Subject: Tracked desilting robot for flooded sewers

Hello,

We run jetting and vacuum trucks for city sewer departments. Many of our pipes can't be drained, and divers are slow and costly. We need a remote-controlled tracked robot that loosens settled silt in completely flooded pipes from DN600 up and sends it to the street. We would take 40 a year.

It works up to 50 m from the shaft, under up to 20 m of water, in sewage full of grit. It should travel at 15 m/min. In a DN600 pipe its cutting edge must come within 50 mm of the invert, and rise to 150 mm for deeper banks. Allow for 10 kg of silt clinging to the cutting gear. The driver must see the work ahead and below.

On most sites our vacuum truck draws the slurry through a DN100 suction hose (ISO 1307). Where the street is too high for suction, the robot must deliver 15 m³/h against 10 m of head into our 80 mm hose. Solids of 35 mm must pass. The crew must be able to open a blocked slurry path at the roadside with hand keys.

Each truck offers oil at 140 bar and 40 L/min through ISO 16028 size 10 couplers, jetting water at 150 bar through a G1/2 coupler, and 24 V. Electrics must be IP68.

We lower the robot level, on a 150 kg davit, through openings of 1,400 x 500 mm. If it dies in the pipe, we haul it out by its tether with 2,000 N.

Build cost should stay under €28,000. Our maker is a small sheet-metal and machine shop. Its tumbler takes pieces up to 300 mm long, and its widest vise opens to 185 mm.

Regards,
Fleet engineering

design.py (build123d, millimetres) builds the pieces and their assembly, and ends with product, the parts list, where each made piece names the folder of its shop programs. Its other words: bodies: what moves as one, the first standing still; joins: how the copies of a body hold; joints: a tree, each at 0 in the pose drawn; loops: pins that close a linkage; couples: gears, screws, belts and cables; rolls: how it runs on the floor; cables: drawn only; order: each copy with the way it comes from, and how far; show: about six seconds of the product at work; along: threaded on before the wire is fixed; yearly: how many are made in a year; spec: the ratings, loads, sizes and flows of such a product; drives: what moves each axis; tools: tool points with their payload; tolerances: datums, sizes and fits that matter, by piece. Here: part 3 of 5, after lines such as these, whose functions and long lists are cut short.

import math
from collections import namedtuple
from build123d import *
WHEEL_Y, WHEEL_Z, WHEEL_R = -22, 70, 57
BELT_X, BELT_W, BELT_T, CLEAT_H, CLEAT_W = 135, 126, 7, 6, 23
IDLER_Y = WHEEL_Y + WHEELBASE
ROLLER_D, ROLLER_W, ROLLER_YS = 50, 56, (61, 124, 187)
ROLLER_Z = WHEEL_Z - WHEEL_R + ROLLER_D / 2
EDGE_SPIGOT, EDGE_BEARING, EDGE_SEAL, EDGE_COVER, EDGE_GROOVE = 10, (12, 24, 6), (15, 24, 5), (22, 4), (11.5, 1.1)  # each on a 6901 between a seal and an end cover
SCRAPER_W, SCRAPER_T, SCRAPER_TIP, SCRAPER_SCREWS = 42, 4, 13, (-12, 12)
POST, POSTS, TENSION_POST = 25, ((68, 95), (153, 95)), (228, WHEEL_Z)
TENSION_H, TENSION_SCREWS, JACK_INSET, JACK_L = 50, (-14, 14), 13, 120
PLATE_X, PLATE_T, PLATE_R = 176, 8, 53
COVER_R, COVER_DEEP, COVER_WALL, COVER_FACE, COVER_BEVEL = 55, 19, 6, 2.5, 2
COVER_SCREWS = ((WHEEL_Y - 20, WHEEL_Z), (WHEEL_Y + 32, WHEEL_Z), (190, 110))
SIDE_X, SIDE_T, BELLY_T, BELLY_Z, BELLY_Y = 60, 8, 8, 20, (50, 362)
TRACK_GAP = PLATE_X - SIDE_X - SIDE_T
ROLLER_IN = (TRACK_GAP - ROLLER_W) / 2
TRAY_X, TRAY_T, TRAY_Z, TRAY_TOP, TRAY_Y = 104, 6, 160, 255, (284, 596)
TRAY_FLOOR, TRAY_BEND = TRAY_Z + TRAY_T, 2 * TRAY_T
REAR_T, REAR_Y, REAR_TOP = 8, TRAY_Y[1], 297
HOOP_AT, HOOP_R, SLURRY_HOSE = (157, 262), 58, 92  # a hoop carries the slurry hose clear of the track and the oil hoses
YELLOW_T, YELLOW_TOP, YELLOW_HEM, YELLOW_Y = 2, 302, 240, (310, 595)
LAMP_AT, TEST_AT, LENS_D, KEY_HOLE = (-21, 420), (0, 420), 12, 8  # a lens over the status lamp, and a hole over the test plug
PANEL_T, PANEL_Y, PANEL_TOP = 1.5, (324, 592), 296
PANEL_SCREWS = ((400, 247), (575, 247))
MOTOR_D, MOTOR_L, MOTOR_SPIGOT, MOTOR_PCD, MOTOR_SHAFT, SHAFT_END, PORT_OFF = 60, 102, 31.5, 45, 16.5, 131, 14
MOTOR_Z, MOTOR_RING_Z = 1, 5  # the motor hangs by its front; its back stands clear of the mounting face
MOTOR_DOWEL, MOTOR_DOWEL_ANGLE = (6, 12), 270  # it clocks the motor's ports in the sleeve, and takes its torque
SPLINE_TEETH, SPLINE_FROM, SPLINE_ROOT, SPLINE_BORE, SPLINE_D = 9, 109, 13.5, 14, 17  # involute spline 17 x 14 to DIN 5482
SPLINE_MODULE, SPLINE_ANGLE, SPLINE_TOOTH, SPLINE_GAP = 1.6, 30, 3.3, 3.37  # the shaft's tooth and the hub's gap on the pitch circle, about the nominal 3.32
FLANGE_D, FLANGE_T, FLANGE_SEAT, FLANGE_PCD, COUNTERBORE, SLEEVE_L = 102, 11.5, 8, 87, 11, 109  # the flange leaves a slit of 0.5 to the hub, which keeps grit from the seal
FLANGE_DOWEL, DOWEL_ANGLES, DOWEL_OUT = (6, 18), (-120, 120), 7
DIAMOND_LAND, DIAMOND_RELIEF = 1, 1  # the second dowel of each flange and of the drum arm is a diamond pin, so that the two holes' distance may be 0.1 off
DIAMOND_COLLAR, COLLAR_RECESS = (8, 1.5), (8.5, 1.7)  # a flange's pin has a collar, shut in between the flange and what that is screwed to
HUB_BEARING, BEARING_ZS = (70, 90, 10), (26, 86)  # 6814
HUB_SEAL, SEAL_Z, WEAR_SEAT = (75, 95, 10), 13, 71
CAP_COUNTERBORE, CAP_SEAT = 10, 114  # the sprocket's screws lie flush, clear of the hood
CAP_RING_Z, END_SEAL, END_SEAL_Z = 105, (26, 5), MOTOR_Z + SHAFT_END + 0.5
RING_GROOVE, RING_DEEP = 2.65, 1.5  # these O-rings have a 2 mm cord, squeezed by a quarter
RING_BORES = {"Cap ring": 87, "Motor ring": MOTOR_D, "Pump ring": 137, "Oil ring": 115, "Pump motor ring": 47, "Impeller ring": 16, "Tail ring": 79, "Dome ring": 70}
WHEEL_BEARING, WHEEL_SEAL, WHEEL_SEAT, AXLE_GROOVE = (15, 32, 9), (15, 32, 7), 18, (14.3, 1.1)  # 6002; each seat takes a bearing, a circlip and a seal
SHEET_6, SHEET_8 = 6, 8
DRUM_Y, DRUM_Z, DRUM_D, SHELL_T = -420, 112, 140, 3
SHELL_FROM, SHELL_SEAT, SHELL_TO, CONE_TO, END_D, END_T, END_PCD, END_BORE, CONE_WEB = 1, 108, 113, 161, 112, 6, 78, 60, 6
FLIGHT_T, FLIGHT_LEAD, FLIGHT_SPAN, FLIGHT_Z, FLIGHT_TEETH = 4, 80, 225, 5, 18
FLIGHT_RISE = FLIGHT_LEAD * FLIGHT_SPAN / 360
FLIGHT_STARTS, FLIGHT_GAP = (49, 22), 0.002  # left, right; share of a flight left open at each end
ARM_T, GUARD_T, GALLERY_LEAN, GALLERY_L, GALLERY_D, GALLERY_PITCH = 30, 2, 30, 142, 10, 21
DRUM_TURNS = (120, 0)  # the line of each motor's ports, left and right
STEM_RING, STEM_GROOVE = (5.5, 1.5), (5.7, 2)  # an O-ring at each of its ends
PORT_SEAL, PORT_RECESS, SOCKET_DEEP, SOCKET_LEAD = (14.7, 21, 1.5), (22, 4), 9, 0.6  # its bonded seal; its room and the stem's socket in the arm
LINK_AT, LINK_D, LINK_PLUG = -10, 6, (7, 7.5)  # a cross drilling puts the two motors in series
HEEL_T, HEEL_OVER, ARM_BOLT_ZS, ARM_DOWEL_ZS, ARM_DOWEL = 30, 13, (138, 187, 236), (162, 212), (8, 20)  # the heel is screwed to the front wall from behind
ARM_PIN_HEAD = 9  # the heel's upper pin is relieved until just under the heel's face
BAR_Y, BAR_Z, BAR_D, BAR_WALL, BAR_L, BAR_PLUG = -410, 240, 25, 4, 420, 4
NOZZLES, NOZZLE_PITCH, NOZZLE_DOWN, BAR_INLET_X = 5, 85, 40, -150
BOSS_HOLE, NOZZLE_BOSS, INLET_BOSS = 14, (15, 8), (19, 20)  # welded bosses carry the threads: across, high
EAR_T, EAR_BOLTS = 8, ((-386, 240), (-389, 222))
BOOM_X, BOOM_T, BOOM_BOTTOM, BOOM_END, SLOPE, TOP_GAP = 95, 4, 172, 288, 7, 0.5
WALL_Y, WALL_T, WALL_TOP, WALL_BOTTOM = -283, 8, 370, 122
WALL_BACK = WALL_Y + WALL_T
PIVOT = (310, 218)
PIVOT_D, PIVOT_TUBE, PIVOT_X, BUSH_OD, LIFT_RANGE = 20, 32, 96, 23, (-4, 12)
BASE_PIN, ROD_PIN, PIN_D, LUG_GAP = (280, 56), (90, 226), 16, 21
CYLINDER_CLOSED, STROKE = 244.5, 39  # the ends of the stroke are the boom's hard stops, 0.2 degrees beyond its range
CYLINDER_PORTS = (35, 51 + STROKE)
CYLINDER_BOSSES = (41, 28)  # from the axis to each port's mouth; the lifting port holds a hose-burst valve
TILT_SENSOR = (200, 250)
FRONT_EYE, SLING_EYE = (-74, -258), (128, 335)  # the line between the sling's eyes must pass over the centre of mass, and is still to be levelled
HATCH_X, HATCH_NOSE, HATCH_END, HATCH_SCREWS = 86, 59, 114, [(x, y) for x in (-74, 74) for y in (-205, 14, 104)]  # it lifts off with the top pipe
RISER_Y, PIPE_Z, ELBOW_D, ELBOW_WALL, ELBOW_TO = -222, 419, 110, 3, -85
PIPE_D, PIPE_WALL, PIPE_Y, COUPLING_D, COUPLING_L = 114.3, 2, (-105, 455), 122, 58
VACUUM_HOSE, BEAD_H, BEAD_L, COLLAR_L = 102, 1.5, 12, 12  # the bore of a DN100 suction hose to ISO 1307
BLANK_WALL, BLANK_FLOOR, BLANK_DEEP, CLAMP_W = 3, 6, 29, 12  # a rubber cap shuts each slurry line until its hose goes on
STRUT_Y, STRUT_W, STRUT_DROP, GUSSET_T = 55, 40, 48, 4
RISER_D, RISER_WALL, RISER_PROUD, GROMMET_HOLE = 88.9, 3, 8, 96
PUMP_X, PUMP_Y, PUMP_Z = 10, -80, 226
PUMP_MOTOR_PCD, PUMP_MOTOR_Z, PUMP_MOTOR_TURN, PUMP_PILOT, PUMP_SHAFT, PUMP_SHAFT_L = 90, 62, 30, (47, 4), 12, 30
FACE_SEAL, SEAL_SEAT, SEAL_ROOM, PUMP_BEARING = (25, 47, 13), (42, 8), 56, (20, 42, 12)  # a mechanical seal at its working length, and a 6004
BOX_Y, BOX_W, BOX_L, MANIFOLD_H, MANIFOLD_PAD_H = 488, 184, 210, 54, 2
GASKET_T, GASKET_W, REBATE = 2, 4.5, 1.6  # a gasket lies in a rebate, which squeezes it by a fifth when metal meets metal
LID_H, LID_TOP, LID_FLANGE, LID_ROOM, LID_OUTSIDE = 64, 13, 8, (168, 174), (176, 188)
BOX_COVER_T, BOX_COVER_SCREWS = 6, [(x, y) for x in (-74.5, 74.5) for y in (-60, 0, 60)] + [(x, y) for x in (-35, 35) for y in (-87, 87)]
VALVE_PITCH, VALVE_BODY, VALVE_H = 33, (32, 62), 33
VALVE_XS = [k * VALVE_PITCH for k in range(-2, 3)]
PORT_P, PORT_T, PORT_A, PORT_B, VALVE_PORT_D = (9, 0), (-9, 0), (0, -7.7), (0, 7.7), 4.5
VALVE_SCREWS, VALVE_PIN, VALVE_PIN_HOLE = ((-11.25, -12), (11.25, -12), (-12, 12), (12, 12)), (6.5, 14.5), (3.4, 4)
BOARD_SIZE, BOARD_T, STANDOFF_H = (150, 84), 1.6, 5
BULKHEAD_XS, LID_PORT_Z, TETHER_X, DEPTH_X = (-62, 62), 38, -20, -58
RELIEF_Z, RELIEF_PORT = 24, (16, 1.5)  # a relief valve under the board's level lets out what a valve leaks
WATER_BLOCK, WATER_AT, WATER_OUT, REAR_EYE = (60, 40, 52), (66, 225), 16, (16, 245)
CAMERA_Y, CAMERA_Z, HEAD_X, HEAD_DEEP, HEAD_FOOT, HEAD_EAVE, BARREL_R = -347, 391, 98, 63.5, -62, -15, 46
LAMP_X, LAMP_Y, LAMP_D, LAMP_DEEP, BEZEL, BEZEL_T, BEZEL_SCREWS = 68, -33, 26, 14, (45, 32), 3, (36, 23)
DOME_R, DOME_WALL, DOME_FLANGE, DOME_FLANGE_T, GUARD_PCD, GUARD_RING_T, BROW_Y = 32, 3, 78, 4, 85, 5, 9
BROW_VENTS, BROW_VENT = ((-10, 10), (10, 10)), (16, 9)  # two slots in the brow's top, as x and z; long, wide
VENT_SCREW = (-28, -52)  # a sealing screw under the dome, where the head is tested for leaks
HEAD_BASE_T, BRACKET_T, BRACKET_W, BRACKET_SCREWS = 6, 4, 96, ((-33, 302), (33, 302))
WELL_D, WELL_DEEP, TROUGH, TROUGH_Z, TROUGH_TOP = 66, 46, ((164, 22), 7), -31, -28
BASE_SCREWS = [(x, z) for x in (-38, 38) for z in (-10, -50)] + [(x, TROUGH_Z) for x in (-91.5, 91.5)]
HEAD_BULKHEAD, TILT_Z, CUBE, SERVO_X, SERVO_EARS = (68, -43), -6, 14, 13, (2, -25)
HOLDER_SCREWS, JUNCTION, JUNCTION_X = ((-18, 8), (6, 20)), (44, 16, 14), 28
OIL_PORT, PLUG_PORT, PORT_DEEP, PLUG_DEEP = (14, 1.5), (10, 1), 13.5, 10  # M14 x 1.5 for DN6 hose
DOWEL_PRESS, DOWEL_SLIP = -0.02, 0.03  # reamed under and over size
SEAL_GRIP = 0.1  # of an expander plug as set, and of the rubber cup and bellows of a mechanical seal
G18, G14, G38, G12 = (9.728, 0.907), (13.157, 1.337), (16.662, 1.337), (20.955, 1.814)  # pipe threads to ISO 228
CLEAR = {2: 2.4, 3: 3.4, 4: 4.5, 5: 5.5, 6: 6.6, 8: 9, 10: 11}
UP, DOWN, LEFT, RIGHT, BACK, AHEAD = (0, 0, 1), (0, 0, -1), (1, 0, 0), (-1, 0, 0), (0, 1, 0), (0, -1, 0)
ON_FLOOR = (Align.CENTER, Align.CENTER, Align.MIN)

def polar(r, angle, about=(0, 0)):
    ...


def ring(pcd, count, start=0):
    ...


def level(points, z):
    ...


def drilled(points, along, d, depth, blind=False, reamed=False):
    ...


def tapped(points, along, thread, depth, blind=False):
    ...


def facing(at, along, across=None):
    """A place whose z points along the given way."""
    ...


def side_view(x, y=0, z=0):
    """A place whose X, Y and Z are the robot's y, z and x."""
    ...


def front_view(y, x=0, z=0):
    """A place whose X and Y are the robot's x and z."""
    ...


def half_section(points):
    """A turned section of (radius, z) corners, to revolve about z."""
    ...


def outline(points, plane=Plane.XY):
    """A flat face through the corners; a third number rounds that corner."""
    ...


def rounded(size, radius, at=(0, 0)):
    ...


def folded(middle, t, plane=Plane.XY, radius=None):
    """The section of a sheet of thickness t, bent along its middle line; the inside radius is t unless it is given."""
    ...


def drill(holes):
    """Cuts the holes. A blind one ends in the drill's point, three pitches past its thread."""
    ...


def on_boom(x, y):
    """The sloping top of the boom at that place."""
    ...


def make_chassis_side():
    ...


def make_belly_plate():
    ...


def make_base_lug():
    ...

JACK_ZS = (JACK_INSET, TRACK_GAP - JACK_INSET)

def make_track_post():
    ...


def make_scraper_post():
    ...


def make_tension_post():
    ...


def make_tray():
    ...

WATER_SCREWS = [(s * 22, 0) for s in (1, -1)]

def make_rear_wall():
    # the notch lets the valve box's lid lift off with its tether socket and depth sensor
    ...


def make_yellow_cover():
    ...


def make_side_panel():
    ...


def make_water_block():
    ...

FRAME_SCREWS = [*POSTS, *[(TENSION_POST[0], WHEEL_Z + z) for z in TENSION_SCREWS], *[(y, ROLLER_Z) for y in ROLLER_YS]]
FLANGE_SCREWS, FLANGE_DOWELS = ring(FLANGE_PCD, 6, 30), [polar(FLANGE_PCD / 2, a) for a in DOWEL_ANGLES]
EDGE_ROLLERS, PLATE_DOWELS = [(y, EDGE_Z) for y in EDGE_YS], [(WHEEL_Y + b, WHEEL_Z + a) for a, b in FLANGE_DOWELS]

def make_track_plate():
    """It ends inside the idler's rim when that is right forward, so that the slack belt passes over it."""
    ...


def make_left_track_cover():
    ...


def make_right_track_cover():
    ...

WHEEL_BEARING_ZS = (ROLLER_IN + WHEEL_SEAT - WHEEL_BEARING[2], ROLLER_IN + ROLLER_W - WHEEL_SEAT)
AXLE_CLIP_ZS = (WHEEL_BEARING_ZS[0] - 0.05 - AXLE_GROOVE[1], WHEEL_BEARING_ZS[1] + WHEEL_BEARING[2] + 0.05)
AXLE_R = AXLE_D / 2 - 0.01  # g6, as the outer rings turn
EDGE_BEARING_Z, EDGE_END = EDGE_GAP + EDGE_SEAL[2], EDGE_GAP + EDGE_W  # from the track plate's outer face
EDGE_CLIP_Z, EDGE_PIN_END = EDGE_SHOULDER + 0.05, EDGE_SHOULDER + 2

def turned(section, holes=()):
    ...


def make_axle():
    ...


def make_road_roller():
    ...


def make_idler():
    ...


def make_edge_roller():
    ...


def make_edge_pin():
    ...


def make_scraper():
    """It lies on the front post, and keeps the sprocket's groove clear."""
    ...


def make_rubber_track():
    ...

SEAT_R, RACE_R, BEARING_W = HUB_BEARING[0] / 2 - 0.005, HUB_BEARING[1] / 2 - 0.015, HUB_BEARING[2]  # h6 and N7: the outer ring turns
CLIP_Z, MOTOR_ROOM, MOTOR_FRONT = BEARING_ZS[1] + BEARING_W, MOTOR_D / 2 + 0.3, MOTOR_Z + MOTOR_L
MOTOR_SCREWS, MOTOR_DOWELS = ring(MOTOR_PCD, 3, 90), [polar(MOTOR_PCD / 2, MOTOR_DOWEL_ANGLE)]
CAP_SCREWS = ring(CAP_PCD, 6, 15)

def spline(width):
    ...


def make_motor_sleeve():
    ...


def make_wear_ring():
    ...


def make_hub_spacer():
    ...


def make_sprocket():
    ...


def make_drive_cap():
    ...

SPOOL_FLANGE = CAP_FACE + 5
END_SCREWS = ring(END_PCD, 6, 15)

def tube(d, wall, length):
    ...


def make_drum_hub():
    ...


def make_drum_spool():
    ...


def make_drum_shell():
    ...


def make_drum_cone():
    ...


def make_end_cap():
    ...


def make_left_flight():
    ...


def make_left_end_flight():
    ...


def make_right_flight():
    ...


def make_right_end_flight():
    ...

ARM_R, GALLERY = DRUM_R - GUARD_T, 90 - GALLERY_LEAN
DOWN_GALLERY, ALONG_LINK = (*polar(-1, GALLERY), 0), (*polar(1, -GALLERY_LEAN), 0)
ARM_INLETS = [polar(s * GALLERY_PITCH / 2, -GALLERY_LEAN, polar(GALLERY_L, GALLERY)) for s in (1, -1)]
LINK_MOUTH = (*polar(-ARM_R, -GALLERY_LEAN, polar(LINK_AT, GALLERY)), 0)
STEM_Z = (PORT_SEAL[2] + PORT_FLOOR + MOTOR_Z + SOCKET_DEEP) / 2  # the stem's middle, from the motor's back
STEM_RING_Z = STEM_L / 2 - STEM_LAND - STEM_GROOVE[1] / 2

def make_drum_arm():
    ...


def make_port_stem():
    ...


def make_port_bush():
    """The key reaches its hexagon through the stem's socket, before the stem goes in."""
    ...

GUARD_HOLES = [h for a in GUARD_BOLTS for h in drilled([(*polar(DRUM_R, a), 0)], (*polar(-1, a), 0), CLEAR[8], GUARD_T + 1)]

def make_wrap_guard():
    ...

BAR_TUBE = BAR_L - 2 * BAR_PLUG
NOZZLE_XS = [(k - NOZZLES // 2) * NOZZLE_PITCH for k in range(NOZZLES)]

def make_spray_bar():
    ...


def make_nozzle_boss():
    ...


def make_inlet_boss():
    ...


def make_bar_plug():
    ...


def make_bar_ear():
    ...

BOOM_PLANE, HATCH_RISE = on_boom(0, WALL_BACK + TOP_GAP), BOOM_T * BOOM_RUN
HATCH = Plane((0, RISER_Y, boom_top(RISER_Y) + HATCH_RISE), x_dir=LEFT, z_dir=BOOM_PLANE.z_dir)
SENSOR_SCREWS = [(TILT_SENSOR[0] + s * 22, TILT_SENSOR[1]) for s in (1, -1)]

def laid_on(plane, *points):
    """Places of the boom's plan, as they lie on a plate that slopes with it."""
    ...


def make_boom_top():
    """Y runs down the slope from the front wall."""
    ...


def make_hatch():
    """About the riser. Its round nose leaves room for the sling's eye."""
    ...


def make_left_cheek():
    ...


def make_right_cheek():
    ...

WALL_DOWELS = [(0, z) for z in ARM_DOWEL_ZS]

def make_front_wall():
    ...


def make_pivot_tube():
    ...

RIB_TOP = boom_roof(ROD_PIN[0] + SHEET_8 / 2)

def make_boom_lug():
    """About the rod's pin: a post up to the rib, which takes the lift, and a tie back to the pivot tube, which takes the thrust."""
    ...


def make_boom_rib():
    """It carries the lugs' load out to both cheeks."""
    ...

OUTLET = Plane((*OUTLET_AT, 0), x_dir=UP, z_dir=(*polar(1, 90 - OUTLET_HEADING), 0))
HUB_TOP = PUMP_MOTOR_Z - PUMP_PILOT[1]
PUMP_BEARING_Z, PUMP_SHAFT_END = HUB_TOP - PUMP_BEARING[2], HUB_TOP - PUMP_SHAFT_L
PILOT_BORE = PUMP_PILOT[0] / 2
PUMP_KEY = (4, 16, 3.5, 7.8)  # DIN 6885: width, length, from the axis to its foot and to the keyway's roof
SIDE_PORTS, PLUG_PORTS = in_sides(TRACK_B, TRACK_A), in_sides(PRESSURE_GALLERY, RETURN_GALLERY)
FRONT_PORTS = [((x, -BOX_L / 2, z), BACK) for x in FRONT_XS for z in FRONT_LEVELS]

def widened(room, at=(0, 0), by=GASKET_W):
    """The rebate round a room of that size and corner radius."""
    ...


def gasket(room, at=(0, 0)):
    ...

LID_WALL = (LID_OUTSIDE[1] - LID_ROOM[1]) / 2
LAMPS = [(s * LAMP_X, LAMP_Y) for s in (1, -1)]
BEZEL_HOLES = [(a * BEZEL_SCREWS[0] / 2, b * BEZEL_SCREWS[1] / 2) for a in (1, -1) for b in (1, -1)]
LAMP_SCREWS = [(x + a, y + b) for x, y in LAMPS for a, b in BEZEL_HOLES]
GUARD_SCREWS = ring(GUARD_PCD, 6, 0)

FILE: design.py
DOME_SEAT, DOME_GROOVE = DOME_FLANGE + 0.2, (69.6, 75, RING_DEEP)  # for a 70 x 2 O-ring
HEAD_FRONT = [
    *tapped(level(LAMP_SCREWS, 0), DOWN, 3, 6, True),
    *tapped(level(GUARD_SCREWS, 0), DOWN, 3, 8, True),
    *drilled(level(LAMPS, -LAMP_DEEP), DOWN, 6, 10, True),
    *tapped(level([VENT_SCREW], 0), DOWN, 3, 8, True),
    *drilled(level([VENT_SCREW], 0), DOWN, 2, 1 - TROUGH_Z - TROUGH[0][1] / 2, True),
]
WELL_HOLES = tapped(level(HOLDER_SCREWS, -WELL_DEEP), DOWN, 3, 7, True)
HEAD_BELOW = tapped([(x, HEAD_FOOT, z) for x, z in BASE_SCREWS], BACK, 4, 11.5, True)
HEAD_BEHIND = tapped([(*HEAD_BULKHEAD, -HEAD_DEEP)], UP, (12, 1.5), HEAD_DEEP + TROUGH_Z - TROUGH[0][1] / 2)


def head_outline():
    with BuildSketch() as head:
        add(outline([(-HEAD_X, HEAD_FOOT), (HEAD_X, HEAD_FOOT), (HEAD_X, HEAD_EAVE, 3), (BARREL_R - 2, 0), (2 - BARREL_R, 0), (-HEAD_X, HEAD_EAVE, 3)]))
        Circle(BARREL_R)
        fillet([v for v in head.vertices() if abs(math.hypot(v.X, v.Y) - BARREL_R) < 0.01 and -3 < v.Y < -0.01], 8.5)  # the corners between barrel and eaves take the cutter's radius
    return head.face()


def trough_plan():
    """The wiring trough seen from below, as (x, z)."""
    return rounded(*TROUGH, (0, TROUGH_Z))


def make_camera_housing():
    with BuildPart() as head:
        extrude(head_outline(), HEAD_DEEP, DOWN)
        inner, outer, deep = DOME_GROOVE
        seat = -DOME_FLANGE_T
        revolve(half_section([(0, 0), (DOME_SEAT / 2, 0), (DOME_SEAT / 2, seat), (outer / 2, seat), (outer / 2, seat - deep), (inner / 2, seat - deep), (inner / 2, seat), (WELL_D / 2, seat), (WELL_D / 2, -WELL_DEEP), (0, -WELL_DEEP)]), Axis.Z, mode=Mode.SUBTRACT)
        with Locations(*level(LAMPS, -LAMP_DEEP)):
            Cylinder(LAMP_D / 2, LAMP_DEEP, align=ON_FLOOR, mode=Mode.SUBTRACT)
        extrude(Plane.XZ.offset(-HEAD_FOOT) * trough_plan(), TROUGH_TOP - HEAD_FOOT, BACK, mode=Mode.SUBTRACT)
        extrude(Plane.XZ.offset(-HEAD_FOOT) * widened(TROUGH, (0, TROUGH_Z)), REBATE, BACK, mode=Mode.SUBTRACT)
        drill(HEAD_FRONT + WELL_HOLES + HEAD_BELOW + HEAD_BEHIND)
    return head.part


def make_head_gasket():
    return gasket(TROUGH, (0, TROUGH_Z))


HEAD_BASE_HOLES = drilled(level(BASE_SCREWS, 0), UP, CLEAR[4], HEAD_BASE_T)


def make_head_base():
    """In the housing's (x, z)."""
    with BuildPart() as plate:
        extrude(rounded((2 * HEAD_X, HEAD_DEEP), 1, (0, -HEAD_DEEP / 2)), HEAD_BASE_T)
        drill(HEAD_BASE_HOLES)
    return plate.part


BRACKET_TOP = CAMERA_Z + HEAD_FOOT - HEAD_BASE_T
BRACKET_HOLES = drilled([(x, WALL_Y - BRACKET_T, z) for x, z in BRACKET_SCREWS], BACK, CLEAR[8], BRACKET_T) + drilled([(x, CAMERA_Y - z, BRACKET_TOP) for x, z in BASE_SCREWS[:4]], DOWN, CLEAR[4], BRACKET_T)


def make_camera_bracket():
    t = BRACKET_T
    with BuildPart() as bracket:
        extrude(folded([(CAMERA_Y + 3, BRACKET_TOP - t / 2), (WALL_Y - t / 2, BRACKET_TOP - t / 2), (WALL_Y - t / 2, BRACKET_SCREWS[0][1] - 13)], t, Plane.YZ), BRACKET_W / 2, both=True)
        drill(BRACKET_HOLES)
    return bracket.part


def make_lamp_bezel():
    with BuildPart() as bezel:
        with BuildSketch():
            RectangleRounded(*BEZEL, 3)
            Circle(LAMP_D / 2 - 3, mode=Mode.SUBTRACT)
            with Locations(*BEZEL_HOLES):
                Circle(CLEAR[3] / 2, mode=Mode.SUBTRACT)
        extrude(amount=BEZEL_T)
    return bezel.part


def make_dome_guard():
    with BuildPart() as guard:
        with Locations((0, 0, -DOME_FLANGE_T)):
            Sphere(DOME_R + 5)
        with Locations((0, BROW_Y, 0)):
            Box(2 * BARREL_R, BARREL_R, BARREL_R, align=(Align.CENTER, Align.MIN, Align.MIN), mode=Mode.INTERSECT)
        with BuildSketch(Plane.XZ), Locations(*BROW_VENTS):
            SlotOverall(*BROW_VENT, 90)
        extrude(amount=BARREL_R, dir=BACK, mode=Mode.SUBTRACT)  # silt washes out of the brow here
        revolve(half_section([(DOME_R + 1, 0), (BARREL_R, 0), (BARREL_R, GUARD_RING_T, 0.6), (DOME_R + 1, GUARD_RING_T)]), Axis.Z)
        with Locations((0, 0, -DOME_FLANGE_T)):
            Sphere(DOME_R + 1.5, mode=Mode.SUBTRACT)
        drill(drilled(level(GUARD_SCREWS, 0), UP, CLEAR[3], GUARD_RING_T))
    return guard.part


SERVO_BODY, SERVO_MID, EAR_X = (15, 8.6, 20), sum(SERVO_EARS) / 2, SERVO_X + 4

def make_servo_holder():
    with BuildPart() as holder:
        with BuildSketch(Plane.XY.offset(-WELL_DEEP)):
            Circle(WELL_D / 2 - 0.4)
            with Locations((0, -WELL_D / 2)):
                Rectangle(WELL_D, 30, mode=Mode.SUBTRACT)  # the leads pass down into the trough
            with Locations(*HOLDER_SCREWS):
                Circle(CLEAR[3] / 2, mode=Mode.SUBTRACT)
        extrude(amount=4)
        extrude(outline([(-14, -WELL_DEEP + 2), (14, -WELL_DEEP + 2), (7, SERVO_EARS[0] + 3.5, 2), (-7, SERVO_EARS[0] + 3.5, 2)], Plane.YZ.offset(EAR_X)), 6)
        with Locations((EAR_X, 0, SERVO_MID)):
            Box(20, SERVO_BODY[1] + 0.5, SERVO_BODY[2] + 0.5, mode=Mode.SUBTRACT)
        drill(drilled([(EAR_X, 0, z) for z in SERVO_EARS], LEFT, 1.7, 6))
    return holder.part


CRADLE_SCREWS, CRADLE_X, SPLINE_X = (-4, 4), SERVO_X - 0.4, CUBE / 2 + 3.2
SPLINE_THREAD = tapped([(0, 0, 0)], UP, 2, 5)


def make_camera_cradle():
    """Its origin is on the tilt axis. The servo's 4 mm spline bites into its seat, and a screw draws it home."""
    half = CUBE / 2
    with BuildPart() as cradle:
        extrude(outline([(-half, -half - 2.5), (CRADLE_X, -half - 2.5, 2), (CRADLE_X, 6), (half + 0.2, 6), (half + 0.2, -half), (-half, -half)]), 6, both=True)
        drill(drilled([(CRADLE_X, 0, 0)], RIGHT, 3.9, CRADLE_X - SPLINE_X) + drilled([(half, 0, 0)], LEFT, 4.4, SPLINE_X - 1 - half) + drilled([(half, 0, 0)], LEFT, CLEAR[2], CRADLE_X - half))
        drill(drilled([(x, -half, 0) for x in CRADLE_SCREWS], AHEAD, CLEAR[2], 2.5))
    return cradle.part


# ---------------------------------------------------------------- bought parts

KEY_SIZE = {2: 1.5, 3: 2.5, 4: 3, 5: 4, 6: 5, 8: 6}
CAP_HEAD = {2: 3.8, 3: 5.5, 4: 7, 5: 8.5, 6: 10, 8: 13}
BUTTON_HEAD = {3: (5.7, 2), 4: (7.6, 2.5), 5: (9.5, 3), 6: (10.5, 4), 8: (14, 5), 10: (17.5, 6)}  # across, key
NUT = {6: (10, 5.2), 8: (13, 6.8), 10: (16, 8.4)}
BANJO_TAIL, HOSE_END_L, LANCE_L, WATER_END_L, EYE_R = (40, 0, 15.8), 36, 88, 52, 22.5
BULKHEAD_IN, BULKHEAD_THREAD, PLUG_END, LAMP_STUD = 8, (5, 16), 42, 12


def hexagon(across, low, high):
    return Solid.extrude(Face(Wire.make_polygon([(*p, low) for p in ring(across / math.cos(math.pi / 6), 6)])), (0, 0, high - low))


def socket_screw(d, length, head, key, deep):
    top = head[-1][1]
    with BuildPart() as screw:
        revolve(half_section([(0, -length), (d / 2, -length, min(0.12 * d, 0.6)), (d / 2, 0), *head, (0, top)]), Axis.Z)
        add(hexagon(key, top - deep, top), mode=Mode.SUBTRACT)
    return screw.part


def cap_screw(d, length):
    return socket_screw(d, length, [(CAP_HEAD[d] / 2, 0), (CAP_HEAD[d] / 2, d, 0.08 * d)], KEY_SIZE[d], 0.55 * d)


def button_screw(d, length):
    (across, key), high = BUTTON_HEAD[d], 0.55 * d
    return socket_screw(d, length, [(across / 2, 0), (across / 2, 0.15 * high), (0.45 * across, 0.4 * high), (0.34 * across, 0.75 * high), (0.22 * across, high)], key, 0.6 * high)


def make_cover_screw():
    return socket_screw(6, 25, [(6.8, 0), (6.8, 1.2), (5, 1.4), (4.3, 2.4), (2.6, 3.3)], 4, 2)


def fitting(d, length, across, high, body=(), bore=0):
    """A threaded stud below z = 0 under a hexagon, with a turned body above it."""
    with BuildPart() as part:
        revolve(half_section([(0, -length), (d / 2, -length, 0.6), (d / 2, 0), (0, 0)]), Axis.Z)
        add(hexagon(across, 0, high))
        if body:
            revolve(half_section([(0, high), *body, (0, body[-1][1])]), Axis.Z)
        if bore:
            Cylinder(bore / 2, 400, mode=Mode.SUBTRACT)
    return part.part


def hex_bolt(length):
    return fitting(8, length, NUT[8][0], 5.3)


def nut(d, collar=0):
    across, high = NUT[d]
    with BuildPart() as part:
        add(hexagon(across, 0, high))
        if collar:
            Cylinder(0.47 * across, high + collar, align=ON_FLOOR)
        Cylinder(d / 2, 40, mode=Mode.SUBTRACT)
    return part.part


def washer(bore, d, t):
    return tube(d, (d - bore) / 2, t)


def dowel(d, length):
    return turned([(0, 0), (d / 2, 0, 0.1 * d), (d / 2, length, 0.1 * d), (0, length)])


def diamond_pin(d, length, head):
    """Its head, from z = 0, bears on two lands, which are set across the line to the round dowel."""
    waist = d - DIAMOND_RELIEF
    x, y = math.sqrt(d**2 - DIAMOND_LAND**2) / 2 * waist / (waist - DIAMOND_LAND), waist / 2
    with BuildPart() as pin:
        add(dowel(d, length))
        with BuildSketch():
            Circle(d)
            add(outline([(x, 0), (0, y), (-x, 0), (0, -y)]), mode=Mode.SUBTRACT)
        extrude(amount=head, mode=Mode.SUBTRACT)
    return pin.part


def make_diamond_pin():
    """Pressed in up to its collar."""
    with BuildPart() as pin:
        add(diamond_pin(*FLANGE_DOWEL, DOWEL_OUT))
        with BuildSketch(Plane.XY.offset(DOWEL_OUT + COLLAR_RECESS[1])):
            Circle(DIAMOND_COLLAR[0] / 2)
        extrude(amount=-DIAMOND_COLLAR[1])
    return pin.part


def inner_ring(d, outside, width):
    return tube(d + 0.32 * (outside - d), 0.16 * (outside - d), width)


def outer_ring(d, outside, width):
    lip, race, r = d / 2 + 0.16 * (outside - d) + 0.05, d / 2 + 0.35 * (outside - d), outside / 2
    return turned([(lip, 0.3), (race, 0.3), (race, 0), (r, 0, 0.3), (r, width, 0.3), (race, width), (race, width - 0.3), (lip, width - 0.3)])


def lip_seal(d, outside, width):
    """Its back lies at z = 0. It holds pressure from its open side, which faces the sewage."""
    r, rim = d / 2, outside / 2
    case = rim - min(2, (rim - r) / 4)
    return turned([(r + 1.5, 0), (rim, 0, 0.6), (rim, width, 0.5), (case, width), (case, 2.2), (r + 2.5, 2.2), (r + 2.8, 0.9 * width), (r + 1.5, 0.9 * width), (r, 0.7 * width), (r + 1.4, 0.3 * width), (r, 0.6)])


def make_face_seal():
    (d, outside, length), face = FACE_SEAL, FACE_SEAL[0] / 2 + 1
    bore = (d - SEAL_GRIP) / 2
    return turned([(bore, 0, 0.5), (outside / 2, 0, 1), (outside / 2, length - 3, 1), (face + 3.5, length - 3), (face + 3.5, length), (face, length), (face, 7), (bore, 7)])


def make_seal_seat():
    rim, length, bore = (SEAL_SEAT[0] + SEAL_GRIP) / 2, SEAL_SEAT[1], FACE_SEAL[0] / 2 + 1
    return turned([(bore, 0), (rim, 0), (rim, length, 0.8), (bore, length)])


def end_cover(d, high):
    r = d / 2
    return turned([(0, 0), (r, 0, 0.5), (r, high), (r - 2.5, high), (r - 2.5, 2), (0, 2)])


def cord_ring(bore, cord):
    with BuildPart() as part:
        Torus((bore + cord) / 2, cord / 2)
    return part.part


def o_ring(name):
    return cord_ring(RING_BORES[name], 2)


def circlip(groove, t, back, gap):
    with BuildPart() as clip:
        with BuildSketch():
            with Locations((0, 0.2 * back)):
                Circle(groove / 2 + 0.8 * back)
            Circle(groove / 2, mode=Mode.SUBTRACT)
            Rectangle(gap, groove, align=(Align.CENTER, Align.MAX), mode=Mode.SUBTRACT)
        extrude(amount=t)
    return clip.part


def parallel_key(key):
    """Along z, standing on its seat in a shaft about z."""
    with BuildPart() as part:
        with BuildSketch(Plane.YZ.offset(key[2])):
            SlotOverall(key[1], key[0], 90)
        extrude(amount=key[0])
    return part.part


def make_hub_motor():
    r = MOTOR_D / 2
    with BuildPart() as case:
        revolve(half_section([(0, 0), (r, 0, 1), (r, 22), (r - 0.6, 22.5), (r, 23), (r, 46), (r - 0.6, 46.5), (r, 47), (r, MOTOR_L, 1), (MOTOR_SPIGOT / 2, MOTOR_L), (MOTOR_SPIGOT / 2, MOTOR_L + 5, 0.5), (MOTOR_SHAFT / 2 + 0.05, MOTOR_L + 5), (MOTOR_SHAFT / 2 + 0.05, 60), (0, 60)]), Axis.Z)
        drill(HUB_MOTOR_HOLES + drilled(level(MOTOR_DOWELS, MOTOR_L), DOWN, MOTOR_DOWEL[0] + DOWEL_SLIP, 8))
    return case.part


def make_hub_motor_shaft():
    r = MOTOR_SHAFT / 2 - 0.01
    with BuildPart() as shaft:
        revolve(half_section([(0, 60.1), (r, 60.1), (r, SHAFT_END, 0.8), (0, SHAFT_END)]), Axis.Z)
        with BuildSketch(Plane.XY.offset(SPLINE_FROM)):
            Circle(MOTOR_SHAFT)
            add(spline(SPLINE_TOOTH), mode=Mode.SUBTRACT)
        extrude(amount=SHAFT_END - SPLINE_FROM, mode=Mode.SUBTRACT)
    return shaft.part


PUMP_KEY_AT, PUMP_PORT_Y, PUMP_PORT_Z = Location((0, 0, HUB_TOP - 0.5 - PUMP_KEY[1] / 2)), 42, PUMP_MOTOR_Z + 34
HUB_MOTOR_HOLES = tapped(level(MOTOR_SCREWS, MOTOR_L), DOWN, 6, 12) + tapped([(s * PORT_OFF, 0, 0) for s in (1, -1)], UP, OIL_PORT, 13)
PUMP_MOTOR_PORTS = tapped([(x, PUMP_PORT_Y, PUMP_PORT_Z) for x in (-12, 12)], AHEAD, OIL_PORT, 13)
PUMP_SHAFT_HOLES = tapped([(0, 0, PUMP_SHAFT_END)], UP, 6, 13)  # left-hand, like the impeller's screw, which the slurry's drag then tightens


def make_pump_motor():
    z = PUMP_MOTOR_Z
    with BuildPart() as case:
        revolve(half_section([(8.05, z), (21, z), (21, HUB_TOP), (PILOT_BORE - 0.02, HUB_TOP), (PILOT_BORE - 0.02, z), (35, z), (35, z + 70, 3), (0, z + 70), (0, z + 26), (8.05, z + 26)]), Axis.Z)
        with BuildSketch(Plane.XY.offset(z)):
            RectangleRounded(78, 78, 7)
            Circle(30, mode=Mode.SUBTRACT)
        extrude(amount=10)
        with Locations((0, PUMP_PORT_Y / 2, PUMP_PORT_Z)):
            Box(46, PUMP_PORT_Y, 26)
        drill(PUMP_MOTOR_PORTS + drilled(level(ring(PUMP_MOTOR_PCD, 4, 45), z), UP, CLEAR[6], 10))
    return case.part


def make_pump_motor_shaft():
    r = PUMP_SHAFT / 2 - 0.01
    with BuildPart() as shaft:
        revolve(half_section([(0, PUMP_SHAFT_END), (r, PUMP_SHAFT_END, 0.5), (r, HUB_TOP), (8, HUB_TOP), (8, PUMP_MOTOR_Z + 25.9), (0, PUMP_MOTOR_Z + 25.9)]), Axis.Z)
        add(parallel_key(PUMP_KEY).moved(PUMP_KEY_AT), mode=Mode.SUBTRACT)
        drill(PUMP_SHAFT_HOLES)
    return shaft.part


CYLINDER_HOLES = tapped([(0, y, z) for y, z in zip(CYLINDER_BOSSES, CYLINDER_PORTS)], AHEAD, OIL_PORT, 12)


def cylinder_eye(z, way):
    with BuildPart() as eye:
        with BuildSketch(Plane.YZ), Locations((0, z)):
            Circle(16)
            with Locations((0, way * 10.5)):
                Rectangle(25, 21)
            Circle(PIN_D / 2 + 0.05, mode=Mode.SUBTRACT)
        extrude(amount=LUG_GAP / 2 - 0.25, both=True)
    return eye.part


def make_cylinder_barrel():
    with BuildPart() as barrel:
        revolve(half_section([(0, 20), (17.5, 20, 2), (17.5, 98 + STROKE, 2), (8.05, 98 + STROKE), (8.05, 51 + STROKE), (12.5, 51 + STROKE), (12.5, 31), (0, 31)]), Axis.Z)
        for y, z in zip(CYLINDER_BOSSES, CYLINDER_PORTS):
            with Locations(facing((0, 14, z), BACK)):
                Cylinder(11, y - 14, align=ON_FLOOR)
        add(cylinder_eye(0, 1))
        drill(CYLINDER_HOLES)
    return barrel.part


def make_cylinder_rod():
    with BuildPart() as rod:
        revolve(half_section([(0, 31), (12.45, 31), (12.45, 51), (8, 51), (8, CYLINDER_CLOSED - 18), (0, CYLINDER_CLOSED - 18)]), Axis.Z)
        add(cylinder_eye(CYLINDER_CLOSED, -1))
    return rod.part


def make_pivot_bush():
    return turned([(PIVOT_D / 2 + 0.02, -20), (BUSH_OD / 2, -20, 0.7), (BUSH_OD / 2, 0), (15, 0), (15, 1.5), (PIVOT_D / 2 + 0.02, 1.5, 0.4)])


def make_valve():
    with BuildPart() as valve:
        Box(*VALVE_BODY, VALVE_H, align=ON_FLOOR)
        with Locations(VALVE_PIN):
            Cylinder(1.5, 6)
        with Locations(facing((0, 0, 19), BACK)):
            Cylinder(13, 120)
            Cylinder(8, 128)
        drill(drilled(level(VALVE_SCREWS, 0), UP, 5.3, VALVE_H) + drilled(level([PORT_P, PORT_T, PORT_A, PORT_B], 0), UP, VALVE_PORT_D, 12))
    return valve.part


def make_relief_valve():
    with BuildPart() as valve:
        add(fitting(RELIEF_PORT[0], LID_WALL, 22, 8, [(9, 8), (9, 22, 1.5)]))
        drill(drilled([(0, 0, -LID_WALL)], UP, 9, LID_WALL + 6) + drilled([(9, 0, 15)], RIGHT, 6, 18))
    return valve.part


def make_banjo():
    with BuildPart() as banjo:
        revolve(half_section([(0, -11), (7, -11, 0.6), (7, 0), (10, 0), (10, 20.5), (9.5, 20.5), (9.5, 23, 0.6), (0, 23)]), Axis.Z)
        add(hexagon(8, 19, 23), mode=Mode.SUBTRACT)
        add(turned([(0, 5), (4.3, 5), (4.3, 16), (6.5, 16, 1), (6.5, BANJO_TAIL[0]), (0, BANJO_TAIL[0])]).moved(facing((0, 0, BANJO_TAIL[2]), LEFT)))
        drill(drilled([(0, 0, -11)], UP, 6, 28) + drilled([BANJO_TAIL], RIGHT, 5, BANJO_TAIL[0]))
    return banjo.part


def water_end(thread, length, bore):
    return fitting(thread[0], 12, 22 if thread == G38 else 19, 8, [(7.5, 8), (7.5, length - 32), (13, length - 32, 2), (13, length)], bore)


def oil_coupler(end):
    """Its shank passes through the rear wall, so that a spanner has the hexagon in the open."""
    with BuildPart() as coupler:
        revolve(half_section([(4, -11), (9, -11, 0.6), (9, 0), (12, 0), (12, 26), *end, (4, end[-1][1])]), Axis.Z)
        add(hexagon(27, 14, 26))
        Cylinder(4, 60, mode=Mode.SUBTRACT)
    return coupler.part


def make_oil_nipple():
    return oil_coupler([(10, 26), (10, 44), (8.5, 46), (10, 48), (10, 62, 1)])


def make_oil_socket():
    return oil_coupler([(13, 26), (13, 44), (16, 44, 1), (16, 80, 1), (10.1, 80), (10.1, 54)])


def blanking_cap(hose, end):
    """On a beaded tail that ends at that z."""
    r, rim = hose / 2 - 0.2, hose / 2 + BLANK_WALL
    inside = [(0, end), (r, end), (r, end - BEAD_L), (r - BEAD_H, end - BEAD_L), (r - BEAD_H, end - BLANK_DEEP, 1)]
    return turned([*inside, (rim, end - BLANK_DEEP), (rim, end + BLANK_FLOOR, 3), (0, end + BLANK_FLOOR)])


def hose_clamp(hose, end):
    """Round the cap, behind the bead; its worm lies on +y."""
    r, z = hose / 2 + BLANK_WALL - 0.2, end - (BLANK_DEEP + BEAD_L) / 2
    with BuildPart() as clamp:
        with Locations((0, 0, z)):
            Cylinder(r + 0.8, CLAMP_W)
            with Locations((0, r + 3, 0)):
                Box(18, 8, CLAMP_W + 2)
            Cylinder(r, 2 * CLAMP_W, mode=Mode.SUBTRACT)
        with Locations(facing((0, r + 4, z), LEFT)):
            add(hexagon(7, 8, 16))
    return clamp.part


def make_cable_plug():
    start, end = BULKHEAD_THREAD
    return turned([(6, start), (7.75, start, 0.5), (7.75, 30), (4.5, PLUG_END), (0, PLUG_END), (0, end), (6, end)])


def make_lens():
    r = LENS_D / 2
    return turned([(0, -YELLOW_T), (r - 0.05, -YELLOW_T), (r - 0.05, 0), (r + 2, 0), (r + 2, 0.6), (r - 1, 1.5), (0, 1.5)])


def make_hoop_grommet():
    bore, r = SLURRY_HOSE / 2, GROMMET_HOLE / 2
    return turned([(bore, -2, 1), (r + 2, -2), (r + 2, 0), (r, 0), (r, REAR_T), (r + 2, REAR_T), (r + 2, REAR_T + 2), (bore, REAR_T + 2, 1)])


def make_screw_plug():
    return socket_screw(10, 8, [(7, 0), (7, 3, 0.5)], 5, 5)


def make_eye_bolt():
    with BuildPart() as bolt:
        revolve(half_section([(0, -17), (5, -17, 0.9), (5, 0), (12.5, 0), (12.5, 3.6), (2.8, 8), (0, 8)]), Axis.Z)
        with Locations(facing((0, 0, EYE_R), LEFT)):
            Torus(EYE_R - 5, 5)
    return bolt.part


def make_riser_grommet():
    r = GROMMET_HOLE / 2
    with BuildPart() as grommet:
        revolve(half_section([(0, -BOOM_T - 2), (r + 3, -BOOM_T - 2), (r + 3, -BOOM_T), (r, -BOOM_T), (r, 0), (r + 2, 0), (r + 1, 2), (0, 2)]), Axis.Z)
        Cylinder(RISER_D / 2 - 0.7, 40, rotation=(SLOPE, 0, 0), mode=Mode.SUBTRACT)
    return grommet.part


def make_tilt_sensor():
    with BuildPart() as sensor:
        extrude(rounded((54, 30), 4), 4)
        extrude(rounded((32, 30), 4), 14)
        drill(drilled([(y - TILT_SENSOR[0], 0, 0) for y, _ in SENSOR_SCREWS], UP, CLEAR[4], 4))
    return sensor.part


STANDOFF_THREAD = tapped([(0, 0, STANDOFF_H)], DOWN, 3, 4)


def make_standoff():
    with BuildPart() as standoff:
        add(fitting(3, 5, 5.5, STANDOFF_H))
        drill(STANDOFF_THREAD)
    return standoff.part


def make_dome():
    with BuildPart() as dome:
        Sphere(DOME_R, 0, 90, align=ON_FLOOR)
        Cylinder(DOME_FLANGE / 2, DOME_FLANGE_T, align=ON_FLOOR)
        Sphere(DOME_R - DOME_WALL, mode=Mode.SUBTRACT)
    return dome.part


def make_lamp():
    return turned([(0, -LAMP_DEEP), (LAMP_D / 2 - 0.05, -LAMP_DEEP, 0.5), (LAMP_D / 2 - 0.05, 0), (LAMP_D / 2 - 3.3, 0), (LAMP_D / 2 - 3.3, 2.8, 0.8), (0, 2.8)])


def make_servo():
    with BuildPart() as servo:
        with Locations((SERVO_X + SERVO_BODY[0] / 2, 0, SERVO_MID)):
            Box(*SERVO_BODY)
        with Locations((EAR_X - 0.5, 0, SERVO_MID)):
            Box(1, SERVO_BODY[1], SERVO_EARS[0] - SERVO_EARS[1] + 5)
        drill(drilled([(EAR_X, 0, z) for z in SERVO_EARS], RIGHT, 2.3, 1) + drilled([(SERVO_X, 0, TILT_Z)], LEFT, 4.1, 6.1))
    return servo.part


CAMERA_HOLES = tapped([(x, -CUBE / 2, 0) for x in CRADLE_SCREWS], BACK, 2, 4)


def make_camera():
    with BuildPart() as camera:
        Box(CUBE, CUBE, CUBE)
        revolve(half_section([(0, 6), (4, 6), (4, 12), (5.5, 12), (5.5, 19, 0.6), (4, 19), (0, 20)]), Axis.Z)
        drill(CAMERA_HOLES)
    return camera.part


def make_junction():
    with BuildPart() as module:
        extrude(rounded(JUNCTION[:2], 2), JUNCTION[2])
    return module.part


# ---------------------------------------------------------------- places

SIDES = (1, -1)  # left, right
TRACK_HUBS = [facing((s * PLATE_X, WHEEL_Y, WHEEL_Z), (-s, 0, 0), UP) for s in SIDES]
DRUM_HUBS = [facing((s * ARM_T / 2, DRUM_Y, DRUM_Z), (s, 0, 0), (0, *polar(1, turn))) for s, turn in zip(SIDES, DRUM_TURNS)]
HUBS = TRACK_HUBS + DRUM_HUBS
STEMS = [hub * facing((x, 0, MOTOR_Z), DOWN) for hub in DRUM_HUBS for x in (PORT_OFF, -PORT_OFF)]
WHEELS = [*[(y, ROLLER_Z) for y in ROLLER_YS], (IDLER_Y, WHEEL_Z)]
AXLES = [facing((s * (SIDE_X + SIDE_T), *at), (s, 0, 0), BACK) for s in SIDES for at in WHEELS]
EDGE_PINS = [facing((s * (PLATE_X + PLATE_T), *at), (s, 0, 0), BACK) for s in SIDES for at in EDGE_ROLLERS]
ARM = side_view(0, DRUM_Y, DRUM_Z)
PUMP = Location((PUMP_X, PUMP_Y, PUMP_Z))
PUMP_MOTOR = PUMP * Rot(0, 0, PUMP_MOTOR_TURN)
PUMP_TAIL, VACUUM_TAIL = PUMP * Location(OUTLET), facing((0, PIPE_Y[1], PIPE_Z), BACK, RIGHT)
BOX = Location((0, BOX_Y, TRAY_FLOOR))
VALVES = [BOX * Pos(x, 0, MANIFOLD_H) for x in VALVE_XS]  # right track, pump, lift, drum, left track
LID = BOX * Pos(0, 0, MANIFOLD_H)
BOX_TOP = LID * Pos(0, 0, LID_H + BOX_COVER_T)
BOARD_Z = LID_H - LID_TOP - STANDOFF_H - BOARD_T
BOARD = LID * Pos(0, 0, BOARD_Z)
HEAD = front_view(CAMERA_Y, 0, CAMERA_Z)
TILT = HEAD * Pos(0, 0, TILT_Z)
UNDER_HEAD = facing((0, CAMERA_Y, CAMERA_Z + HEAD_FOOT), DOWN, LEFT)
ROD_WAY = tuple(Vector(0, ROD_PIN[0] - BASE_PIN[0], ROD_PIN[1] - BASE_PIN[1]).normalized())
CYLINDER = facing((0, *BASE_PIN), ROD_WAY, RIGHT)
WATER = facing((WATER_AT[0], REAR_Y + REAR_T, WATER_AT[1]), BACK, LEFT)
WATER_OUTLET = WATER * facing((0, -WATER_BLOCK[1] / 2, WATER_OUT), AHEAD, LEFT)
JACK_Y = IDLER_Y - AXLE_R - JACK_L
JACK_XS = [s * (SIDE_X + SIDE_T + z) for s in SIDES for z in JACK_ZS]
NOZZLE_WAY, NOZZLE_L = (0, *polar(-1, NOZZLE_DOWN)), 10
BOSSES = [facing(Vector(x, BAR_Y, BAR_Z) + Vector(NOZZLE_WAY) * BAR_D / 2, NOZZLE_WAY, LEFT) for x in NOZZLE_XS]


def mouths(ports, frame, across=None):
    """A place at each port's mouth, with z pointing out of it."""
    return [frame * facing(port[0], -Vector(port[1]), across) for port in ports]


def upright(points, z, frame=Location(), way=UP):
    return [frame * facing((x, y, z), way, LEFT) for x, y in points]


BANJOS = [
    *[hub * facing((x, 0, MOTOR_Z), DOWN, (0, s, 0)) for hub, s in zip(TRACK_HUBS, SIDES) for x in (-PORT_OFF, PORT_OFF)],
    *[ARM * facing((*at, 0), (*polar(1, GALLERY), 0), UP) for at in ARM_INLETS],
    *[place for s, port in zip(SIDES, CYLINDER_HOLES) for place in mouths([port], CYLINDER, (-0.6 * s, 0, 0.8))],
    *mouths(SIDE_PORTS, BOX, AHEAD),
]
HOSE_ENDS = mouths(FRONT_PORTS, BOX) + mouths(PUMP_MOTOR_PORTS, PUMP_MOTOR)
BULKHEADS = [*[LID * facing((x, -LID_OUTSIDE[1] / 2, LID_PORT_Z), AHEAD) for x in BULKHEAD_XS], HEAD * facing((*HEAD_BULKHEAD, -HEAD_DEEP), DOWN)]
EYES = [Location(on_boom(*FRONT_EYE)), facing((REAR_EYE[0], REAR_Y + REAR_T + NUT[10][1], REAR_EYE[1]), BACK, LEFT), front_view(REAR_Y, *SLING_EYE)]
LANCE = facing((BAR_INLET_X, BAR_Y + BAR_D / 2 + INLET_BOSS[1], BAR_Z), BACK)


def each(piece, places):
    return [place * piece for place in places]


def in_hubs(z, hubs=HUBS):
    return [hub * Pos(0, 0, z) for hub in hubs]


def round_hubs(points, z, hubs=HUBS):
    return [place for hub in hubs for place in upright(points, z, hub)]


def on_axles(*zs, axles=AXLES):
    return [axle * Pos(0, 0, z) for axle in axles for z in zs]


def both_sides(x, points):
    return [facing((s * x, *p), (s, 0, 0), BACK) for s in SIDES for p in points]


def pair(x, t):
    """A plate t thick on each side, its inner face at x."""
    return [side_view(x), side_view(-x - t)]


def flights(side, *numbers):
    hand = SIDES[side]
    return [DRUM_HUBS[side] * Location((0, 0, FLIGHT_Z + k * FLIGHT_RISE), FLIGHT_STARTS[side] + hand * k * FLIGHT_SPAN) for k in numbers]


if __name__ == "__main__":
    drop, seal_in = polar(1, STRUT_DROP), WHEEL_SEAL[2] + 0.5
    wheel_seals = [axle * facing((0, 0, ROLLER_IN + z), way) for axle in AXLES for z, way in ((seal_in, DOWN), (ROLLER_W - seal_in, UP))]
    scrapers = [Pos(s * (SIDE_X + SIDE_T + TRACK_GAP / 2), 0, POSTS[0][1] + POST / 2) for s in SIDES]
    hub_bearings = [hub * Pos(0, 0, z) for hub in HUBS for z in BEARING_ZS]
    pins = [side_view(0, *at) for at in (BASE_PIN, ROD_PIN)]
    assembly = Compound(children=[
        *each(make_chassis_side(), pair(SIDE_X, SIDE_T)),  # Chassis side
        Pos(0, 0, BELLY_Z) * make_belly_plate(),  # Belly plate-1
        *each(make_base_lug(), [place * Pos(*BASE_PIN) for place in pair(LUG_GAP / 2, SHEET_8)]),  # Base lug
        *each(make_scraper_post(), both_sides(SIDE_X + SIDE_T, POSTS[:1])),  # Scraper post
        *each(make_track_post(), both_sides(SIDE_X + SIDE_T, POSTS[1:])),  # Track post
        *each(make_tension_post(), both_sides(SIDE_X + SIDE_T, [TENSION_POST])),  # Tension post
        Location() * make_tray(),  # Tray-1
        front_view(REAR_Y + REAR_T) * make_rear_wall(),  # Rear wall-1
        front_view(REAR_Y + REAR_T, *HOOP_AT) * make_hoop_grommet(),  # Hoop grommet-1
        Location() * make_yellow_cover(),  # Yellow cover-1
        Pos(*LAMP_AT, YELLOW_TOP) * make_lens(),  # Lens-1
        *each(make_side_panel(), pair(TRAY_X + YELLOW_T, PANEL_T)),  # Side panel
        *each(button_screw(5, 10), both_sides(TRAY_X + YELLOW_T + PANEL_T, PANEL_SCREWS)),  # Panel screw
        WATER * make_water_block(),  # Water block-1
        *each(cap_screw(6, 60), upright(WATER_SCREWS, WATER_BLOCK[2], WATER)),  # Water block screw
        WATER * Pos(0, 0, WATER_BLOCK[2]) * fitting(G12[0], 14, 27, 9, [(10, 9), (10, 22), (8, 24), (10, 26), (10, 36, 1.5)], 11),  # Water inlet-1
        WATER_OUTLET * water_end(G38, WATER_END_L, 10),  # Water hose end-1
        *each(make_eye_bolt(), EYES),  # Eye bolt
        *each(nut(10), [eye * facing((0, 0, -t), DOWN) for eye, t in zip(EYES, (BOOM_T, 0, REAR_T))]),  # Eye nut
        *each(make_track_plate(), pair(PLATE_X, PLATE_T)),  # Track plate
        *each(button_screw(8, 20), both_sides(PLATE_X + PLATE_T, [*FRAME_SCREWS, WHEELS[-1]])),  # Frame screw
        *each(make_edge_pin(), EDGE_PINS),  # Edge pin
        *each(make_edge_roller(), EDGE_PINS),  # Edge roller
        *each(inner_ring(*EDGE_BEARING), on_axles(EDGE_BEARING_Z, axles=EDGE_PINS)),  # Edge bearing inner
        *each(outer_ring(*EDGE_BEARING), on_axles(EDGE_BEARING_Z, axles=EDGE_PINS)),  # Edge bearing outer
        *each(lip_seal(*EDGE_SEAL), [pin * facing((0, 0, EDGE_BEARING_Z), DOWN) for pin in EDGE_PINS]),  # Edge seal
        *each(circlip(EDGE_GROOVE[0], 1, 1.8, 2), on_axles(EDGE_CLIP_Z + 0.05, axles=EDGE_PINS)),  # Edge circlip
        *each(end_cover(*EDGE_COVER), [pin * facing((0, 0, EDGE_END), DOWN) for pin in EDGE_PINS]),  # Edge cover
        *each(make_scraper(), scrapers),  # Scraper
        *each(button_screw(6, 16), [place * Pos(x, POSTS[0][0], SCRAPER_T) for place in scrapers for x in SCRAPER_SCREWS]),  # Scraper screw
        side_view(PLATE_X + PLATE_T) * make_left_track_cover(),  # Left track cover-1
        facing((-PLATE_X - PLATE_T, 0, 0), RIGHT, AHEAD) * make_right_track_cover(),  # Right track cover-1
        *each(make_cover_screw(), both_sides(PLATE_X + PLATE_T + COVER_DEEP, COVER_SCREWS)),  # Cover screw
        *each(make_axle(), AXLES),  # Axle
        *each(make_road_roller(), on_axles(ROLLER_IN, axles=AXLES[:3] + AXLES[4:7])),  # Road roller
        *each(make_idler(), on_axles(ROLLER_IN, axles=AXLES[3::4])),  # Idler
        *each(inner_ring(*WHEEL_BEARING), on_axles(*WHEEL_BEARING_ZS)),  # Wheel bearing inner
        *each(outer_ring(*WHEEL_BEARING), on_axles(*WHEEL_BEARING_ZS)),  # Wheel bearing outer

        *each(circlip(AXLE_GROOVE[0], 1, 2.2, 2), on_axles(*[z + 0.05 for z in AXLE_CLIP_ZS])),  # Axle circlip
        *each(lip_seal(*WHEEL_SEAL), wheel_seals),  # Wheel seal
        *each(hex_bolt(JACK_L), [facing((x, JACK_Y, WHEEL_Z), AHEAD) for x in JACK_XS]),  # Jack screw
        *each(nut(8), [facing((x, TENSION_POST[0] - POST / 2, WHEEL_Z), AHEAD) for x in JACK_XS]),  # Jack nut
        *each(make_rubber_track(), [side_view(BELT_X, WHEEL_Y, WHEEL_Z), facing((-BELT_X, IDLER_Y, WHEEL_Z), RIGHT, AHEAD)]),  # Rubber track
        *each(make_motor_sleeve(), HUBS),  # Motor sleeve
        *each(dowel(*FLANGE_DOWEL), round_hubs(FLANGE_DOWELS[:1], -DOWEL_OUT)),  # Flange dowel
        *each(make_diamond_pin(), round_hubs(FLANGE_DOWELS[1:], -DOWEL_OUT)),  # Diamond pin
        *each(dowel(*MOTOR_DOWEL), round_hubs(MOTOR_DOWELS, SLEEVE_L - MOTOR_DOWEL[1])),  # Motor dowel
        *each(make_wear_ring(), HUBS),  # Wear ring
        *each(o_ring("Motor ring"), in_hubs(MOTOR_RING_Z + RING_GROOVE / 2)),  # Motor ring
        *each(make_hub_motor(), in_hubs(MOTOR_Z)),  # Hub motor
        *each(make_hub_motor_shaft(), in_hubs(MOTOR_Z)),  # Hub motor shaft
        *each(button_screw(6, 16), round_hubs(MOTOR_SCREWS, SLEEVE_L)),  # Motor screw
        *each(button_screw(6, 16), round_hubs(FLANGE_SCREWS, FLANGE_SEAT, TRACK_HUBS)),  # Track flange screw
        *each(button_screw(6, 20), round_hubs(FLANGE_SCREWS, FLANGE_SEAT, DRUM_HUBS)),  # Drum flange screw
        *each(inner_ring(*HUB_BEARING), hub_bearings),  # Hub bearing inner
        *each(outer_ring(*HUB_BEARING), hub_bearings),  # Hub bearing outer
        *each(make_hub_spacer(), in_hubs(BEARING_ZS[0] + BEARING_W)),  # Hub spacer
        *each(lip_seal(*HUB_SEAL), [hub * facing((0, 0, SEAL_Z + HUB_SEAL[2]), DOWN) for hub in HUBS]),  # Hub seal
        *each(circlip(67, 2.5, 6.6, 7.7), in_hubs(CLIP_Z + 0.05)),  # Hub circlip
        *each(make_drive_cap(), HUBS),  # Drive cap
        *each(o_ring("Cap ring"), in_hubs(CAP_RING_Z + RING_GROOVE / 2)),  # Cap ring
        *each(end_cover(*END_SEAL), in_hubs(END_SEAL_Z)),  # End seal
        *each(make_sprocket(), TRACK_HUBS),  # Sprocket
        *each(cap_screw(5, 16), round_hubs(CAP_SCREWS, CAP_SEAT, TRACK_HUBS)),  # Sprocket screw
        ARM * make_drum_arm(),  # Drum arm-1
        front_view(WALL_BACK, *WALL_DOWELS[0]) * dowel(*ARM_DOWEL),  # Arm dowel-1
        front_view(WALL_BACK, *WALL_DOWELS[1]) * diamond_pin(*ARM_DOWEL, ARM_PIN_HEAD),  # Arm diamond pin-1
        *each(button_screw(10, 25), [facing((0, WALL_BACK, z), BACK) for z in ARM_BOLT_ZS]),  # Arm bolt
        ARM * facing(LINK_MOUTH, ALONG_LINK) * Pos(0, 0, 2) * dowel(LINK_PLUG[0] + SEAL_GRIP, LINK_PLUG[1]),  # Link plug-1
        *each(washer(*PORT_SEAL), STEMS),  # Port seal
        *each(make_port_bush(), [stem * Pos(0, 0, PORT_SEAL[2]) for stem in STEMS]),  # Port bush
        *each(make_port_stem(), [stem * Pos(0, 0, STEM_Z) for stem in STEMS]),  # Port stem
        *each(cord_ring(*STEM_RING), [stem * Pos(0, 0, STEM_Z + s * STEM_RING_Z) for stem in STEMS for s in (-1, 1)]),  # Port ring
        ARM * make_wrap_guard(),  # Wrap guard-1
        *each(hex_bolt(12), mouths(GUARD_HOLES, ARM)),  # Guard bolt
        *each(make_drum_hub(), DRUM_HUBS),  # Drum hub
        *each(make_drum_spool(), DRUM_HUBS),  # Drum spool
        *each(cap_screw(5, 25), round_hubs(CAP_SCREWS, SPOOL_FLANGE, DRUM_HUBS)),  # Spool screw
        *each(make_drum_shell(), DRUM_HUBS),  # Drum shell
        *each(make_drum_cone(), DRUM_HUBS),  # Drum cone
        *each(make_left_flight(), flights(0, 0, 1)),  # Left flight
        *each(make_left_end_flight(), flights(0, 2)),  # Left end flight
        *each(make_right_flight(), flights(1, 0, 1)),  # Right flight
        *each(make_right_end_flight(), flights(1, 2)),  # Right end flight
        *each(make_end_cap(), DRUM_HUBS),  # End cap
        *each(button_screw(6, 25), round_hubs(END_SCREWS, CONE_TO + END_T, DRUM_HUBS)),  # End cap screw
        side_view(-BAR_TUBE / 2, BAR_Y, BAR_Z) * make_spray_bar(),  # Spray bar-1
        *each(make_bar_plug(), both_sides(BAR_TUBE / 2, [(BAR_Y, BAR_Z)])),  # Bar plug
        *each(make_bar_ear(), [place * Pos(BAR_Y, BAR_Z) for place in pair(ARM_T / 2, EAR_T)]),  # Bar ear
        *each(cap_screw(6, 55), [side_view(ARM_T / 2 + EAR_T, *at) for at in EAR_BOLTS]),  # Ear bolt
        *each(nut(6, 1.8), [facing((-ARM_T / 2 - EAR_T, *at), RIGHT) for at in EAR_BOLTS]),  # Ear nut
        *each(make_nozzle_boss(), BOSSES),  # Nozzle boss
        *each(fitting(G18[0], 10, 13, 6, [(5, 6), (5, NOZZLE_L, 1.5)], 1.6), [boss * Pos(0, 0, NOZZLE_BOSS[1]) for boss in BOSSES]),  # Nozzle
        LANCE * Pos(0, 0, -INLET_BOSS[1]) * make_inlet_boss(),  # Inlet boss-1
        LANCE * water_end(G14, LANCE_L, 8),  # Bar hose end-1
        Location(BOOM_PLANE) * make_boom_top(),  # Boom top-1
        Location(HATCH) * make_hatch(),  # Hatch-1
        *each(button_screw(5, 10), upright(laid_on(HATCH, *HATCH_SCREWS), 0, Location(HATCH))),  # Hatch screw
        side_view(BOOM_X - BOOM_T) * make_left_cheek(),  # Left cheek-1
        side_view(-BOOM_X) * make_right_cheek(),  # Right cheek-1
        front_view(WALL_BACK) * make_front_wall(),  # Front wall-1
        side_view(-PIVOT_X, *PIVOT) * make_pivot_tube(),  # Pivot tube-1
        *each(make_boom_lug(), [place * Pos(*ROD_PIN) for place in pair(LUG_GAP / 2, SHEET_8)]),  # Boom lug
        front_view(ROD_PIN[0] + SHEET_8 / 2, 0, RIB_TOP) * make_boom_rib(),  # Boom rib-1
